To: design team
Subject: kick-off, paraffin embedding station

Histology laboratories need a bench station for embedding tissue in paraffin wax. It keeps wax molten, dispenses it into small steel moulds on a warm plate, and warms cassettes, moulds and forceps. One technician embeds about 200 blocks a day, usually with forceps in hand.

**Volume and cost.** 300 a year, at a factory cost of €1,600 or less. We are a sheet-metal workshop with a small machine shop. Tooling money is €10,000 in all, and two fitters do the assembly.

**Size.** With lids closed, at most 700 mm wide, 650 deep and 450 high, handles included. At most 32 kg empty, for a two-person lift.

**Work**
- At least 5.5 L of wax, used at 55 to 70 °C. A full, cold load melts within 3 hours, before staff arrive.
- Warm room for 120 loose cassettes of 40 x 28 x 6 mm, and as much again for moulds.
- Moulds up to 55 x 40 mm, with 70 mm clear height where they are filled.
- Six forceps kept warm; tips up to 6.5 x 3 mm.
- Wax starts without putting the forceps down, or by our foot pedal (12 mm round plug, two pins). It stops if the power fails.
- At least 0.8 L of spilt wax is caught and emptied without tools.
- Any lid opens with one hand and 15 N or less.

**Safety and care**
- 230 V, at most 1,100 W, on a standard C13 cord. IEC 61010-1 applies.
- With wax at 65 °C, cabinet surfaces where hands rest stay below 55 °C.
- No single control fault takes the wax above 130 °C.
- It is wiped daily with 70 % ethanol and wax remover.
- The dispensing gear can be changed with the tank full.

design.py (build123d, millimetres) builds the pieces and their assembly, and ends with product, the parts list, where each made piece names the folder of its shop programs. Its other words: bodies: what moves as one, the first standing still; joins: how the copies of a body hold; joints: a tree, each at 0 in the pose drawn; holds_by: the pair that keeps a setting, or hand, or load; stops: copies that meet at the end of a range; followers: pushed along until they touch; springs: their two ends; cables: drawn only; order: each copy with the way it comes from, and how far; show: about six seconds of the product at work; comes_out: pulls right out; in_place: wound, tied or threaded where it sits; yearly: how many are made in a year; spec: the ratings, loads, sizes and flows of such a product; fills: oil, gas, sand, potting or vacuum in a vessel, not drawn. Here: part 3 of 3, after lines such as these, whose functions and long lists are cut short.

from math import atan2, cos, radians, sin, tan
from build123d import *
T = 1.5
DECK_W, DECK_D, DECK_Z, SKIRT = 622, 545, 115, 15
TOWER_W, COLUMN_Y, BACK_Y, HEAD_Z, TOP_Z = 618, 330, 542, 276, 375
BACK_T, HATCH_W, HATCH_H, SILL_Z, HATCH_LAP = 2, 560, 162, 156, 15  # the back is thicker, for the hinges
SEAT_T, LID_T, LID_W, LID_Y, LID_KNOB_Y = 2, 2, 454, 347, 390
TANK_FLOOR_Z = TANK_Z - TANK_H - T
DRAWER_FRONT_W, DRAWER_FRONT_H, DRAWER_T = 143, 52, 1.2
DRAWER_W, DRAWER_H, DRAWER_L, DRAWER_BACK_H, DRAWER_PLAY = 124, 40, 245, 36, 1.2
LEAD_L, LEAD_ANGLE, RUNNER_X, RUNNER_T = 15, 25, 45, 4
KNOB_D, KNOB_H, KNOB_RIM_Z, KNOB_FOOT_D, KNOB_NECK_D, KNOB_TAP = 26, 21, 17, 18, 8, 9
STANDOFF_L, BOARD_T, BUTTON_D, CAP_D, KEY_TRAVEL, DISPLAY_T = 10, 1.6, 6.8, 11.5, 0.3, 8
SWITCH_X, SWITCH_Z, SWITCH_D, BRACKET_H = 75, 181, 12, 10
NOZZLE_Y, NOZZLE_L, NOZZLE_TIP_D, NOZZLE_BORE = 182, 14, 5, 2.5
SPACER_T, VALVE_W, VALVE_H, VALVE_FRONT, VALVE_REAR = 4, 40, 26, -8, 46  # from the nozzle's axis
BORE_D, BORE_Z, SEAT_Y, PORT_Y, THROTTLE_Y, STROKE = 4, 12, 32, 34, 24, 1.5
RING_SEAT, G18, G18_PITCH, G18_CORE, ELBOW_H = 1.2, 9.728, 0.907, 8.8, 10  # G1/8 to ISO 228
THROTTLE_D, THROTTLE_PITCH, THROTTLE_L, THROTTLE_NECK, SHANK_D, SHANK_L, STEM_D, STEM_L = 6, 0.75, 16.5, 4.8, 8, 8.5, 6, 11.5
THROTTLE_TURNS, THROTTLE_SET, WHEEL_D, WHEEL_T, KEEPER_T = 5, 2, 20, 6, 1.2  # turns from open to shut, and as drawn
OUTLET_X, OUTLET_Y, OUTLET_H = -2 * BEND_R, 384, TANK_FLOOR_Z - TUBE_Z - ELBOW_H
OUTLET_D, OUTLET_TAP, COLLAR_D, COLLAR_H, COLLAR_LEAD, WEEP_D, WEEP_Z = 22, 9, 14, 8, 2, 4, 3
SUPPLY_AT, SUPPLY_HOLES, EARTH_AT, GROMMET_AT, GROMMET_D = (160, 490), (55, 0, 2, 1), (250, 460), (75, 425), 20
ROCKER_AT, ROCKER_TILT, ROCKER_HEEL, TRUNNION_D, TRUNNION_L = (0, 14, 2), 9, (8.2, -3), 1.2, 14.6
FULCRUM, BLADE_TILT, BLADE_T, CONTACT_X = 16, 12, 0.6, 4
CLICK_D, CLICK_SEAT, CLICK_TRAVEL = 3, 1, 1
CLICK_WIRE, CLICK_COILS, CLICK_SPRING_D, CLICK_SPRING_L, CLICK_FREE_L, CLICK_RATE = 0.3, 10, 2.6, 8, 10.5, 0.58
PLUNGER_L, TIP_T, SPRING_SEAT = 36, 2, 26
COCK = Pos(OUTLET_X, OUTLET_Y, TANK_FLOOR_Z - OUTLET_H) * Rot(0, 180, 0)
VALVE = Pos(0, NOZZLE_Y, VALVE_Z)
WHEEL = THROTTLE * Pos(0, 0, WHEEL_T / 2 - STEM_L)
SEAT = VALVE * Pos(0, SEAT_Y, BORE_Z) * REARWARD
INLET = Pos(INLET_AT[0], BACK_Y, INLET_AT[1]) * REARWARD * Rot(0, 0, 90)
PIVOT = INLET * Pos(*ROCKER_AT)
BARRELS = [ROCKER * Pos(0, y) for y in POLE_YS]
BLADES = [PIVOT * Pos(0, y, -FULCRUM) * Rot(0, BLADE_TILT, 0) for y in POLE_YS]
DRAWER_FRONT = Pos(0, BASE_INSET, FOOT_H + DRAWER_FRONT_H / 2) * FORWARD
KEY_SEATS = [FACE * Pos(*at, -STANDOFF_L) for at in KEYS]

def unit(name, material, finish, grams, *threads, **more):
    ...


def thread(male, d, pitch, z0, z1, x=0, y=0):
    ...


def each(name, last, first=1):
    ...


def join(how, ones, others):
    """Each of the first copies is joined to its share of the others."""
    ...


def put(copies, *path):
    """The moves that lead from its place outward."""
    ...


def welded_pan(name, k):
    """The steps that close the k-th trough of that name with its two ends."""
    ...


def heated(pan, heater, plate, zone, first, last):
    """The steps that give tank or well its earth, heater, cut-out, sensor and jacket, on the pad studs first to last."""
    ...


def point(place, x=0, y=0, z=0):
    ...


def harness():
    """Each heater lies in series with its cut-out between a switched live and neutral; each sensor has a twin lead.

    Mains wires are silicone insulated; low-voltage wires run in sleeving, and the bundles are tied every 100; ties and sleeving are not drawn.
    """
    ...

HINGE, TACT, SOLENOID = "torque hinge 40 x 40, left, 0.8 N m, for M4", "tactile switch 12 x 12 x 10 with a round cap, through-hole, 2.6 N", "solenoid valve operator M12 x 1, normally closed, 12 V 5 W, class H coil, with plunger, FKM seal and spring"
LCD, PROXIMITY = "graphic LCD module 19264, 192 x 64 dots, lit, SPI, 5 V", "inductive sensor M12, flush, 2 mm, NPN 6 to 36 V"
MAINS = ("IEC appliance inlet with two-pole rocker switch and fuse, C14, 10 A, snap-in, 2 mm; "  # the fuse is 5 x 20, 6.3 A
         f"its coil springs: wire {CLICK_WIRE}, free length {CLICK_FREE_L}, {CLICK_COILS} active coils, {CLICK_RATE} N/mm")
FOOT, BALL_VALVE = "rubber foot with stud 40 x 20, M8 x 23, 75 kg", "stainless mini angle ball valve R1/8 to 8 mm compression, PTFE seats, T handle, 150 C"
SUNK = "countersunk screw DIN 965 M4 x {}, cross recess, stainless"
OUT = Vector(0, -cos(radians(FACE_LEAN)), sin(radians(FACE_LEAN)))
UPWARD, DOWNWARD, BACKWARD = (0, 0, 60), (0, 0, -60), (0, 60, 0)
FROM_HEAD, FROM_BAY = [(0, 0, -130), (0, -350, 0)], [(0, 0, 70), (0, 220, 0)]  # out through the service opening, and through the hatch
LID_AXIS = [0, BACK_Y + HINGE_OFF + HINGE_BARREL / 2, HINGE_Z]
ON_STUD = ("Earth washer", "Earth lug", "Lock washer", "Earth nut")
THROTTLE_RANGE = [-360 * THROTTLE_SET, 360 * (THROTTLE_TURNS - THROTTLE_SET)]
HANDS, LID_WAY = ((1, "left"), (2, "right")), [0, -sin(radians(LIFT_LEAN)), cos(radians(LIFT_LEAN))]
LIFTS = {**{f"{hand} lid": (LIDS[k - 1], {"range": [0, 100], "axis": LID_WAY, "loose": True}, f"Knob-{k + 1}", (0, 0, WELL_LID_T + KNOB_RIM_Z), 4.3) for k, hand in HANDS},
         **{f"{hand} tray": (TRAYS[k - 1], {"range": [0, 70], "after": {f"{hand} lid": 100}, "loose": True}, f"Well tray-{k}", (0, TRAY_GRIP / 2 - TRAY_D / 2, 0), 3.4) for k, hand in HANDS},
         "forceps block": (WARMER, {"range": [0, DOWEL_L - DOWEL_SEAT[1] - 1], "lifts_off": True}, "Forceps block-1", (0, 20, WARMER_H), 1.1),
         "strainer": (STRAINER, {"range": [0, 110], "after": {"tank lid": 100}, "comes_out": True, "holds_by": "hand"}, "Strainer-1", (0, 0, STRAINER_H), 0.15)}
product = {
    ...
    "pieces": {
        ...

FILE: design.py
        **{name: {"bought": size} for name, size in {
            "Knob screw": "ISO7045 M4x8", "Long knob screw": "ISO7045 M4x12", "Pad screw": "ISO7045 M4x12", "Valve screw": "ISO7380 M4x16",  # with a locking patch on the thread
            "Cover screw": "ISO7045 M4x8", "Service screw": "ISO7045 M4x8", "Earth screw": "ISO7045 M4x8", "Probe screw": "ISO7045 M4x12", "Supply washer": "ISO7089 M3", "Drip tray washer": "ISO7089 M6",
            "Board screw": "ISO7380 M3x6", "Supply screw": "ISO7045 M3x4", "Set screw": "ISO4026 M3x5", "Switch nut": "ISO4035 M12x1", "Earth nut": "ISO4032 M4", "Earth washer": "ISO7089 M6",
            "Back nut": "CLINCH M4", "Service nut": "CLINCH M4", "Tank nut": "CLINCH M4", "Lid nut": "CLINCH M4", "Standoff": "STANDOFF M3x10"}.items()},
        "Dowel": {"bought": "ISO2338 5x24", "material": "stainless steel 303", "finish": "stainless steel"},
        **{name: {"bought": size, "material": "rubber FKM"} for name, size in {"Nozzle ring": "ORING 8x1.5", "Stem ring": "ORING 8x1.5", "Solenoid ring": "ORING 12x1.5"}.items()},
        **{name: unit(SUNK.format(length), "stainless steel 304", "stainless steel", 0.2 + length / 12, thread(True, 4, 0.7, -1.75, -length)) for name, length in (("Tank screw", 12), ("Lid screw", 10), ("Hinge screw", 20))},
        **{name: unit(f"weld stud M{d} x {length}, ISO 13918 PT, steel 4.8, copper plated", "mild steel S235", "copper plated steel", d * length / 40, thread(True, d, pitch, 2, length))
           for name, d, pitch, length in (("Well stud", 4, 0.7, 20), ("Earth stud", 4, 0.7, 10), ("Drip tray stud", 4, 0.7, 10), ("Plate stud", 4, 0.7, 30), ("Pillar stud", 6, 1, 12))},
        **{name: unit("weld stud M4 x 12, ISO 13918 PT, aluminium AlMg3", "aluminium 5052-H32", "aluminium", 0.4, thread(True, 4, 0.7, 2, 12)) for name in ("Pad stud", "Pan earth stud")},
        **{name: unit("serrated flange nut M4, class 8, zinc plated", "steel, class 8", "zinc steel", 1.46, thread(False, 4, 0.7, 0, 4.6)) for name in ("Nut", "Hinge nut", "Pad nut", "Drip tray nut")},
        "Lock washer": unit("toothed lock washer DIN 6798 A M4", "stainless spring steel 301", "stainless steel", 0.1),
        "Foot": unit(FOOT, "rubber", "black rubber", 23), "Foot stud": unit(FOOT, "zinc steel", "zinc steel", 25, thread(True, 8, 1.25, 0, 23)),
        "Edge strip": unit("self-adhesive edge grommet strip for 1.5 mm sheet, 54 long", "PA6", "black plastic", 0.7),
        "Grommet": unit("nylon snap bushing, open grommet for a 20 mm hole in 1.5 mm sheet", "PA6", "black plastic", 1),
        "Hinge leaf": unit(HINGE, "zinc", "black paint", 32.5), "Hinge flap": unit(HINGE, "zinc", "black paint", 26.6), "Hinge pin": unit(HINGE, "stainless steel 303", "stainless steel", 6),
        "Strainer": unit("wire-mesh strainer cap 16 x 26, 100 mesh, with a lifting stem", "stainless steel 304", "stainless steel", 14),
        # Both taper threads take PTFE tape, and are drawn parallel
        "Elbow": unit("stainless compression elbow R1/8 for 8 mm tube, with ferrule and nut", "stainless steel 316", "stainless steel", 35, thread(True, G18, G18_PITCH, -7, 0)),
        "Stop cock": unit(BALL_VALVE, "stainless steel 316", "stainless steel", 45, thread(True, G18, G18_PITCH, -7, 0)), "Cock handle": unit(BALL_VALVE, "PA6-GF30", "black plastic", 2),
        "Solenoid tube": unit(SOLENOID, "stainless steel 430", "stainless steel", 25, thread(True, 12, 1, VALVE_REAR - SEAT_Y - 6, VALVE_REAR - SEAT_Y)),
        "Solenoid coil": unit(SOLENOID, "PBT-GF30", "black plastic", 45), "Plunger": unit(SOLENOID, "stainless steel 430", "stainless steel", 11),
        "Plunger seal": unit(SOLENOID, "rubber FKM", "black rubber", 0.1), "Plunger spring": unit(SOLENOID, "stainless spring steel 301", "stainless steel", 0.1),
        "Tank heater": unit("self-adhesive silicone heater 380 x 105 with a sensor window, 230 V 350 W", "silicone", "#b5452e rubber", 85),
        **{name: unit("self-adhesive silicone heater 170 x 140 with a sensor window, 230 V 150 W", "silicone", "#b5452e rubber", 55) for name in ("Well heater", "Plate heater")},
        "Tube heater": unit("silicone heating tape 12 x 3, 1.2 m long, 230 V 25 W", "silicone", "#b5452e rubber", 54),
        "Valve heater": unit("cartridge heater 6.5 x 40, 230 V 100 W", "stainless steel 304", "stainless steel", 7),
        "Cut-out": unit("bimetal thermal cut-out 20 x 8 x 4, opens at 110 C, 250 V 5 A", "PBT-GF30", "white plastic", 2),
        "Sensor": unit("NTC thermistor 10 k, surface probe 12 x 5 x 4", "aluminium", "aluminium", 1),
        "Display": unit(LCD, "mild steel S235", "#c9c9d1 paint", 80), "Display glass": unit(LCD, "glass", "#1b2a6e plastic", 25),
        "Key switch": unit(TACT, "PA6", "black plastic", 0.85), "Key button": unit(TACT, "acetal (POM)", "white plastic", 0.6),
        "LED": unit("LED 3 mm, green, 10 mA", "PC", "#3cc060 plastic", 0.15),
        "Supply": unit("enclosed power supply 12 V 25 W, 2.1 A, 78 x 51 x 28", "aluminium", "aluminium", 170, *[thread(False, 3, 0.5, 0, 2, x=s * SUPPLY_HOLES[0] / 2) for s in (-1, 1)]),
        "Inlet": unit(MAINS, "PA6", "black plastic", 27), "Mains rocker": unit(MAINS, "PC", "red plastic", 1.5),
        "Rocker plunger": unit(MAINS, "PA6", "white plastic", 0.05), "Contact blade": unit(MAINS, "brass C260", "silver", 0.27),
        "Rocker spring": unit(MAINS, "stainless spring steel 301", "stainless steel", 0.05),
        "Pedal socket": unit("GX aviation connector, 12 mm panel socket, 2 pins, 125 V, 5 A", "zinc", "nickel", 6, thread(True, 12, 1, 0, 9.5)),
        "Socket nut": unit("panel nut M12 x 1, 14 across flats", "brass", "nickel", 1, thread(False, 12, 1, BACK_T, BACK_T + 2)),
        "Work lamp": unit("LED eyeball spot lamp with an M12 x 1 barrel, swivels 45 degrees, white, 12 V 1 W, 90 lm", "brass", "nickel", 12, thread(True, 12, 1, 0, -24)),
        "Lamp nut": unit("panel nut M12 x 1, 15 across flats", "brass", "nickel", 1.7, thread(False, 12, 1, -T, -T - 2.5)),
        "Metal switch": unit(PROXIMITY, "brass", "nickel", 28, thread(True, SWITCH_D, 1, -1, 42)), "Switch face": unit(PROXIMITY, "PBT-GF30", "#52b39a plastic", 0.1),
        "Earth lug": unit("bare ring terminal 2.5 mm2, M4", "copper", "tin", 1.2)},
    "bodies": {
        "frame": ["Deck-1"],
        "tank lid": ["Tank lid-1", "Knob-1", "Knob screw-1", *each("Hinge flap", 2), *each("Lid nut", 4), *each("Lid screw", 4)],
        **{f"{hand} lid": [f"Well lid-{k}", f"Knob-{k + 1}", f"Long knob screw-{k}"] for k, hand in HANDS},
        **{f"{hand} tray": [f"Well tray-{k}", *each("Well tray end", 2 * k, 2 * k - 1)] for k, hand in HANDS},
        "forceps block": ["Forceps block-1"], "strainer": ["Strainer-1"], "cock": ["Cock handle-1"],
        "drawer": ["Drawer pan-1", "Drawer back-1", "Drawer front-1", "Knob-4", "Knob screw-2"],
        "plunger": ["Plunger-1", "Plunger seal-1"], "flow screw": ["Flow screw-1", "Thumbwheel-1", "Set screw-2"], "rocker": ["Mains rocker-1", *each("Rocker spring", 2)],
        **{f"{body} {k}": [f"{name}-{k}"] for body, name in (("click", "Rocker plunger"), ("blade", "Contact blade")) for k in (1, 2)},
        **{f"key {k}": [f"Key button-{k}"] for k in range(1, 7)}},
    "joins": [
        # The cabinet's seams, the deck's ribs and the corners of deck and base are TIG-stitched and ground; seat to head, bracket and guide are spot welded, the studs capacitor welded
        *[["Deck-1", other, "weld"] for other in ("Column-1", "Back-1", *each("Side", 2), *each("Deck rib", 2), *each("Well stud", 8), *each("Plate stud", 4), *each("Pillar stud", 4), *each("Earth stud", 9))],
        *join("weld", ["Head-1", "Nose-1", "Switch bracket-1", *each("Side", 2), *each("Drip tray stud", 2)], "Column-1"), *join("weld", ["Nose-1", "Tank seat-1", "Back-1", *each("Side", 2)], "Head-1"),
        *join("weld", ["Tank seat-1", *each("Side", 2)], "Back-1"), *join("weld", ["Guide-1", "Earth stud-10"], "Base-1"),
        ["Guide end-1", "Guide-1", "weld"], ["Earth stud-11", "Rear cover-1", "weld"],
        # After painting, silicone seals every seam that a spill can reach: round the lid's recess, along the column's foot and round the drawer's tunnel
        *join("glue", ["Head-1", "Back-1"], "Tank seat-1"), ["Column-1", "Deck-1", "glue"], *join("glue", ["Guide-1", "Guide end-1"], "Base-1"),
        # Tank, wells, trays and drawer are TIG welded tight
        *join("weld", [*each("Tank end", 2), "Tank rim-1", "Outlet-1", *each("Pad stud", 9)], "Tank-1"), *join("weld", each("Tank end", 2), "Tank rim-1"),
        *[j for ones in (each("Well end", 4), each("Well rim", 2), each("Pad stud", 19, 10)) for j in join("weld", ones, each("Well", 2))], *join("weld", each("Well end", 4), each("Well rim", 2)),
        *join("weld", each("Pan earth stud", 3), ["Tank end-2", "Well end-2", "Well end-3"]),
        *join("weld", each("Well tray end", 4), each("Well tray", 2)), *join("weld", each("Drip tray end", 2), "Drip tray-1"), *join("weld", ["Drawer back-1", "Drawer front-1"], "Drawer pan-1"),
        *join("press", each("Back nut", 4), "Back-1"), *join("press", each("Service nut", 2), "Column-1"), *join("press", each("Tank nut", 4), "Tank rim-1"), *join("press", each("Lid nut", 4), "Tank lid-1"),
        *join("press", each("Standoff", 10), "Head-1"), *join("press", each("Standoff", 14, 11), "Deck-1"), *join("press", each("Dowel", 2), "Work plate-1"),
        *join("solder", [*each("Key switch", 6), "LED-1"], "Control board-1"),
        *join("crimp", ["Elbow-1", "Stop cock-1"], "Feed tube-1"),  # a nut draws a ferrule tight, and can be undone
        # Cut-outs and sensors are bedded in heat-conducting adhesive, under their clamps or the tape
        *[j for name in ("Cut-out", "Sensor") for j in join("glue", each(name, 6), ["Tank-1", *each("Well", 2), "Work plate-1", "Valve block-1", "Feed tube-1"])],
        # Pads, gaskets, films and strips are self-adhesive; jackets, runners and the tape are bonded with silicone; the tape's last turns are tied round the stop cock once its nut is tight
        *join("glue", ["Tank gasket-1", *each("Well gasket", 2), "Gasket-1", "Tube heater-1"], ["Tank rim-1", *each("Well rim", 2), "Work plate-1", "Feed tube-1"]),
        *join("glue", ["Tank heater-1", "Tank jacket-1"], "Tank-1"), *join("glue", each("Well heater", 2), each("Well", 2)), *join("glue", each("Well jacket", 2), each("Well", 2)),
        ["Plate heater-1", "Work plate-1", "glue"], *join("glue", each("Runner", 2), "Base-1"),
        *join("glue", ["Head-1", "Overlay-1"], "Fascia-1"), *join("glue", each("Edge strip", 2), "Column-1"),
        ["Inlet-1", "Back-1", "snap"], ["Grommet-1", "Deck-1", "snap"]],
    "joints": [
        {"name": "tank lid", "type": "hinge", "on": "frame", "moves": "tank lid", "at": LID_AXIS, "axis": [-1, 0, 0], "range": [0, 180], "holds_by": ["Hinge flap-1", "Hinge leaf-1"]},
        *[{"name": name, "type": "slide", "on": "frame", "moves": name, "at": point(at), "axis": [0, 0, 1], **joint} for name, (at, joint, *_) in LIFTS.items()],
        {"name": "cock", "type": "hinge", "on": "frame", "moves": "cock", "at": point(COCK), "axis": [0, 0, 1], "range": [0, 90], "holds_by": ["Cock handle-1", "Stop cock-1"]},
        {"name": "drawer", "type": "slide", "on": "frame", "moves": "drawer", "at": point(DRAWER_FRONT), "axis": [0, -1, 0], "range": [0, DRAWER_L + LEAD_L], "comes_out": True},
        {"name": "valve", "type": "slide", "on": "frame", "moves": "plunger", "at": point(SEAT), "axis": [0, 1, 0], "range": [0, STROKE]},
        {"name": "flow", "type": "screw", "on": "frame", "moves": "flow screw", "at": point(VALVE, 0, THROTTLE_Y), "axis": [0, 0, 1], "pitch": THROTTLE_PITCH, "range": THROTTLE_RANGE, "holds_by": ["Stem ring-1", "Flow screw-1"]},
        {"name": "mains", "type": "hinge", "on": "frame", "moves": "rocker", "at": point(PIVOT), "axis": [-1, 0, 0], "range": [0, 2 * ROCKER_TILT], "holds_by": ["Rocker plunger-1", "Contact blade-1"]},
        *[{"name": f"click {k}", "type": "slide", "on": "rocker", "moves": f"click {k}", "at": point(at), "axis": list(Plane(at).z_dir), "range": [0, CLICK_TRAVEL]} for k, at in enumerate(BARRELS, 1)],
        *[{"name": f"blade {k}", "type": "hinge", "on": "frame", "moves": f"blade {k}", "at": point(at), "axis": [1, 0, 0], "range": [0, 2 * BLADE_TILT]} for k, at in enumerate(BLADES, 1)],
        *[{"name": f"key {k}", "type": "slide", "on": "frame", "moves": f"key {k}", "at": point(at), "axis": list(-OUT), "range": [0, KEY_TRAVEL]} for k, at in enumerate(KEY_SEATS, 1)]],
    "stops": [
        {"joint": "tank lid", "at": 0, "between": ["Tank lid-1", "Tank seat-1"]}, {"joint": "drawer", "at": 0, "between": ["Drawer front-1", "Base-1"]},
        {"joint": "valve", "at": 0, "between": ["Plunger seal-1", "Valve block-1"]}, {"joint": "valve", "at": STROKE, "between": ["Plunger-1", "Solenoid tube-1"]},
        {"joint": "flow", "at": THROTTLE_RANGE[0], "between": ["Flow screw-1", "Keeper-1"]}, {"joint": "flow", "at": THROTTLE_RANGE[1], "between": ["Flow screw-1", "Valve block-1"]},
        *[{"joint": "mains", "at": end, "between": ["Mains rocker-1", "Inlet-1"]} for end in (0, 2 * ROCKER_TILT)],
        *[{"joint": f"blade {k}", "at": end, "between": [f"Contact blade-{k}", "Inlet-1"]} for k in (1, 2) for end in (0, 2 * BLADE_TILT)]],
    "followers": [*[{"joint": f"click {k}", "between": [f"Rocker plunger-{k}", f"Contact blade-{k}"], "toward": -1} for k in (1, 2)],
                  *[{"joint": f"blade {k}", "between": [f"Contact blade-{k}", f"Rocker plunger-{k}"], "toward": 1} for k in (1, 2)]],
    "springs": [{"copy": "Plunger spring-1", "from": ["plunger", point(SEAT, z=SPRING_SEAT)], "to": ["frame", point(SEAT, z=PLUNGER_L + STROKE)]},
                *[{"copy": f"Rocker spring-{k}", "from": [f"click {k}", point(at, z=-CLICK_SEAT - CLICK_SPRING_L)], "to": ["rocker", point(at, z=-CLICK_SEAT)]} for k, at in enumerate(BARRELS, 1)]],
    "cables": harness(),
    "order": [
        put("Deck-1", UPWARD),
        put([*each("Well stud", 8), *each("Plate stud", 4), *each("Pillar stud", 4), *each("Earth stud", 9, 7), *each("Standoff", 14, 11)], DOWNWARD), put(each("Earth stud", 6), UPWARD), put(each("Deck rib", 2), DOWNWARD),
        {"group": "column", "steps": [put("Column-1", UPWARD), put(each("Service nut", 2), UPWARD), put(["Switch bracket-1", *each("Drip tray stud", 2)], BACKWARD), put("Nose-1", (0, -200, 0))]}, put("@column", UPWARD),
        {"group": "head", "steps": [put("Head-1", UPWARD), put("Tank seat-1", DOWNWARD), put(each("Standoff", 10), 20 * OUT)]}, put("@head", (0, 0, 120)),
        put("Side-1", (-30, 0, 0)), put("Side-2", (30, 0, 0)),
        {"group": "back", "steps": [put("Back-1", BACKWARD), put(each("Back nut", 4), (0, -20, 0))]}, put("@back", BACKWARD),
        put("Fascia-1", 30 * OUT), put("Overlay-1", 30 * OUT), put("Edge strip-1", (10, 0, 0), BACKWARD), put("Edge strip-2", (-10, 0, 0), BACKWARD),
        put("Work lamp-1", (0, 0, -40)), put("Lamp nut-1", (0, 0, 30)),
        put("Switch nut-1", (0, 0, 30)), put(["Metal switch-1", "Switch face-1"], (0, 230, 0)), put("Switch nut-2", BACKWARD),
        put(["Grommet-1", "Supply-1", "Power board-1"], *FROM_BAY), put(each("Supply washer", 2), DOWNWARD), put(each("Supply screw", 2), DOWNWARD), put(each("Board screw", 14, 11), *FROM_BAY),
        *[step for name in ON_STUD for step in (put(each(name, 6), *FROM_BAY), put(each(name, 9, 7), DOWNWARD))],
        put(["Inlet-1", "Mains rocker-1", *each("Rocker plunger", 2), *each("Rocker spring", 2), *each("Contact blade", 2)], BACKWARD),
        put("Pedal socket-1", (0, -30, 0), (0, 0, 70), BACKWARD), put("Socket nut-1", BACKWARD),
        {"group": "tank", "steps": [*welded_pan("Tank", 1), put("Outlet-1", DOWNWARD), put("Tank rim-1", UPWARD), put(each("Tank nut", 4), (0, 0, -20)),
                                    *heated("Tank-1", "Tank heater-1", "Tank backing-1", 1, 1, 9), put(each("Insulating ring", 4), UPWARD)]},
        put("@tank", (0, 0, -60), (0, 220, 0)), put(each("Tank screw", 4), UPWARD), put(["Stop cock-1", "Cock handle-1"], (0, 0, -15), (0, 200, 0)),

        {"group": "drip tray", "steps": welded_pan("Drip tray", 1)}, put("@drip tray", (0, 240, 0)), put(each("Drip tray washer", 2), (0, 20, 0), (0, 0, 30), (0, 220, 0)), put(each("Drip tray nut", 2), (0, 20, 0), (0, 0, 30), (0, 220, 0)),
        # Valve, display and control board go in, and come out again, with the tank in its place
        {"group": "valve", "steps": [
            put("Valve block-1", UPWARD), put("Stem ring-1", DOWNWARD), put("Valve spacer-1", DOWNWARD), put("Solenoid ring-1", BACKWARD),
            put(["Solenoid tube-1", "Solenoid coil-1", "Plunger-1", "Plunger seal-1", "Plunger spring-1"], BACKWARD), put("Valve heater-1", (0, 90, 0)),
            put("Elbow-1", UPWARD), put(["Set screw-1", "Cut-out-5", "Sensor-5", "Earth lug-15"], UPWARD), put(["Lock washer-15", "Probe clamp-5"], UPWARD), put(["Earth screw-1", "Probe screw-2"], UPWARD),
            put("Feed tube-1", BACKWARD), put(["Cut-out-6", "Sensor-6"], UPWARD), {"put": ["Tube heater-1"], "in_place": "wound"}]},
        put("@valve", (0, 390, 0)), put(["Flow screw-1", "Nozzle ring-1"], (0, 0, -30)), put(["Keeper-1", "Nozzle-1"], (0, 0, -30)), put(each("Valve screw", 2), (0, 0, -30)),
        put("Thumbwheel-1", (0, 0, -30)), put("Set screw-2", (60, 0, 0)),
        put(["Display-1", "Display glass-1"], -25 * OUT, (100, 0, 0), *FROM_HEAD), put(each("Board screw", 4), -15 * OUT, (100, 0, 0), *FROM_HEAD),
        {"group": "controls", "steps": [put("Control board-1", 30 * OUT), put([*each("Key switch", 6), *each("Key button", 6), "LED-1"], 30 * OUT)]},
        put("@controls", -25 * OUT, *FROM_HEAD), put(each("Board screw", 10, 5), -15 * OUT, *FROM_HEAD), put("Service cover-1", DOWNWARD), put(each("Service screw", 2), DOWNWARD),
        put(each("Insulating ring", 16, 5), DOWNWARD),
        *[step for k in (1, 2) for step in (
            {"group": f"well {k}", "steps": [*welded_pan("Well", k), put(f"Well rim-{k}", UPWARD), *heated(f"Well-{k}", f"Well heater-{k}", f"Backing-{k}", k + 1, 5 * k + 5, 5 * k + 9)]},
            put(f"@well {k}", DOWNWARD))],
        {"group": "plate", "steps": [put("Work plate-1", UPWARD), put([*each("Dowel", 2), "Gasket-1"], UPWARD), put("Spout-1", DOWNWARD),
                                     *[put(copies, DOWNWARD) for copies in (["Plate heater-1", "Cut-out-4", "Sensor-4", "Earth lug-16"], ["Backing-3", "Probe clamp-4", "Lock washer-16"],
                                                                            ["Probe screw-1", "Earth screw-2"], "Drawer hood-1", each("Pad screw", 4))]]},
        put("@plate", DOWNWARD), put(each("Insulating ring", 28, 17), (0, 0, -20)), put(each("Nut", 12), (0, 0, -20)), put(each("Pillar", 4), DOWNWARD),
        {"group": "guide", "steps": [put("Guide-1", UPWARD), put("Guide end-1", BACKWARD)]},
        {"group": "base", "steps": [put("Base-1", UPWARD), put("@guide", (0, 0, 110)), *[put(f"{name}-10", UPWARD) for name in ("Earth stud", *ON_STUD)], put(each("Runner", 2), (0, 0, 5), (0, -270, 0))]},
        put("@base", (0, 0, -110)), put([*each("Foot", 4), *each("Foot stud", 4)], DOWNWARD),
        put("Strainer-1", (0, 0, 140)), put("Forceps block-1", (0, 0, 20), (0, -280, 0)),
        {"group": "lid", "steps": [put("Tank lid-1", UPWARD), put(each("Lid nut", 4), (0, -20, 0)), put("Knob-1", UPWARD), put("Knob screw-1", DOWNWARD)]}, put("@lid", UPWARD),
        put(each("Hinge pad", 2), BACKWARD), put([*each("Hinge leaf", 2), *each("Hinge flap", 2), *each("Hinge pin", 2)], BACKWARD), put([*each("Hinge screw", 4), *each("Lid screw", 4)], BACKWARD),
        put(each("Hinge nut", 4), (0, -10, 0), DOWNWARD, BACKWARD),
        {"group": "cover", "steps": [put("Rear cover-1", BACKWARD), *[put(f"{name}-11", (0, -30, 0)) for name in ("Earth stud", *ON_STUD)]]}, put("@cover", BACKWARD), put(each("Cover screw", 4), BACKWARD),
        *[step for k in (1, 2) for step in (
            {"group": f"tray {k}", "steps": welded_pan("Well tray", k)}, put(f"@tray {k}", (0, 0, 70)),
            {"group": f"lid {k}", "steps": [put(f"Well lid-{k}", UPWARD), put(f"Knob-{k + 1}", UPWARD), put(f"Long knob screw-{k}", DOWNWARD)]}, put(f"@lid {k}", UPWARD))],
        {"group": "drawer", "steps": [put("Drawer pan-1", UPWARD), put("Drawer back-1", UPWARD), put("Drawer front-1", (0, -60, 0)), put("Knob-4", (0, -60, 0)), put("Knob screw-2", BACKWARD)]},
        put("@drawer", (0, -280, 0))],
    "show": [
        {"move": {"tank lid": 100}, "seconds": 1.2}, {"move": {"tank lid": 0, "mains": 2 * ROCKER_TILT}, "seconds": 1}, {"light": True, "seconds": 0.3}, {"move": {"key 5": KEY_TRAVEL}, "seconds": 0.2},
        {"move": {"key 5": 0, "left lid": 60, "right lid": 60}, "seconds": 1}, {"move": {"valve": STROKE}, "seconds": 0.4}, {"move": {"valve": 0, "left lid": 0, "right lid": 0}, "seconds": 0.8},
        {"move": {"drawer": 140}, "seconds": 0.8}, {"move": {"drawer": 0}, "seconds": 0.8}],
    "fills": [{"in": "Tank-1", "of": "mineral oil", "litres": 6}],
    "spec": {
        "size": [DECK_W, None, TOP_Z + KNOB_H], "volts": 230, "watts": 935, "range_c": [20, 99],
        "hot": {"Tank heater-1": 120, "Well heater-1": 86, "Well heater-2": 86, "Plate heater-1": 86, "Valve heater-1": 130, "Tube heater-1": 115},  # their skins, while they hold the highest setting: 70 for wells and plate, 99 for the rest
        "wetted": ["Tank-1", *each("Tank end", 2), "Tank rim-1", "Outlet-1", "Strainer-1", "Stop cock-1", "Elbow-1", "Feed tube-1", "Valve block-1", "Flow screw-1", "Nozzle-1",
                   "Solenoid tube-1", "Plunger-1", "Plunger seal-1", "Plunger spring-1", "Solenoid ring-1", "Stem ring-1", "Nozzle ring-1",
                   *each("Well", 2), *each("Well end", 4), *each("Well tray", 2), *each("Well tray end", 4),
                   "Work plate-1", "Forceps block-1", *each("Dowel", 2), "Spout-1", "Drawer hood-1", "Drawer pan-1", "Drawer back-1", "Drawer front-1"],
        "meets": ["paraffin wax", "ethanol"],
        "flows": [{"of": "paraffin wax", "bar": 0.03, "in": [OUTLET_X, OUTLET_Y, TANK_FLOOR_Z + COLLAR_H], "out": point(VALVE, z=1 - NOZZLE_L), "open": {"valve": STROKE}, "shut": {"valve": 0}, "bore": 1.5}],
        "acts": [
            {"act": "open the tank lid", "joint": "tank lid", "from": 0, "to": 100, "grip": "Knob-1", "at": [0, LID_KNOB_Y, TOP_Z + KNOB_RIM_Z], "hold": "Base-1",
             "by": [["Hinge flap-1", "Hinge leaf-1"], "friction cartridges of the bought hinges"], "curve": [[0, 12.8], [45, 11.2], [100, 8]], "source": "worked"},
            {"act": "switch on", "joint": "mains", "from": 0, "to": 2 * ROCKER_TILT, "grip": "Mains rocker-1", "at": point(INLET, 6, 14, 5.5), "hold": "Base-1",
             "by": [*each("Rocker spring", 2), *[[f"Rocker plunger-{k}", f"Contact blade-{k}"] for k in (1, 2)]],
             "curve": [[0, 3.6], [7, 3.1], [11, -0.6], [2 * ROCKER_TILT, -1.3]], "source": "worked"},
            {"act": "key press", "joint": "key 5", "from": 0, "to": KEY_TRAVEL, "grip": "Key button-5", "at": point(KEY_SEATS[4], z=STANDOFF_L), "hold": "Base-1",
             "by": ["dome of the bought switch", "stretch of the film over it"], "curve": [[0, 0.6], [0.2, 3.6], [0.26, 3], [KEY_TRAVEL, 4.4]], "source": "the data sheet of the switch; the film worked"},
            {"act": "set the flow", "joint": "flow", "from": 0, "to": 360, "grip": "Thumbwheel-1", "at": point(WHEEL, -WHEEL_D / 2), "hold": "Base-1",
             "by": [["Stem ring-1", "Flow screw-1"]], "curve": [[0, 45], [10, 30], [360, 30]], "source": "worked"},
            *[{"act": f"lift the {name}", "joint": name, "from": 0, "to": joint["range"][1], "grip": grip, "at": point(at, *spot), "hold": "Base-1",
               "by": [], "curve": [[end, weight] for end in joint["range"]], "source": "worked"} for name, (at, joint, grip, spot, weight) in LIFTS.items()],
            {"act": "drawer", "joint": "drawer", "from": 0, "to": 150, "grip": "Knob-4", "at": point(DRAWER_FRONT, z=DRAWER_T + KNOB_RIM_Z), "hold": "Base-1",
             "by": [["Drawer pan-1", "Runner-1"]], "curve": [[0, 3], [5, 2], [110, 2], [150, 4]], "source": "worked"}]},
}
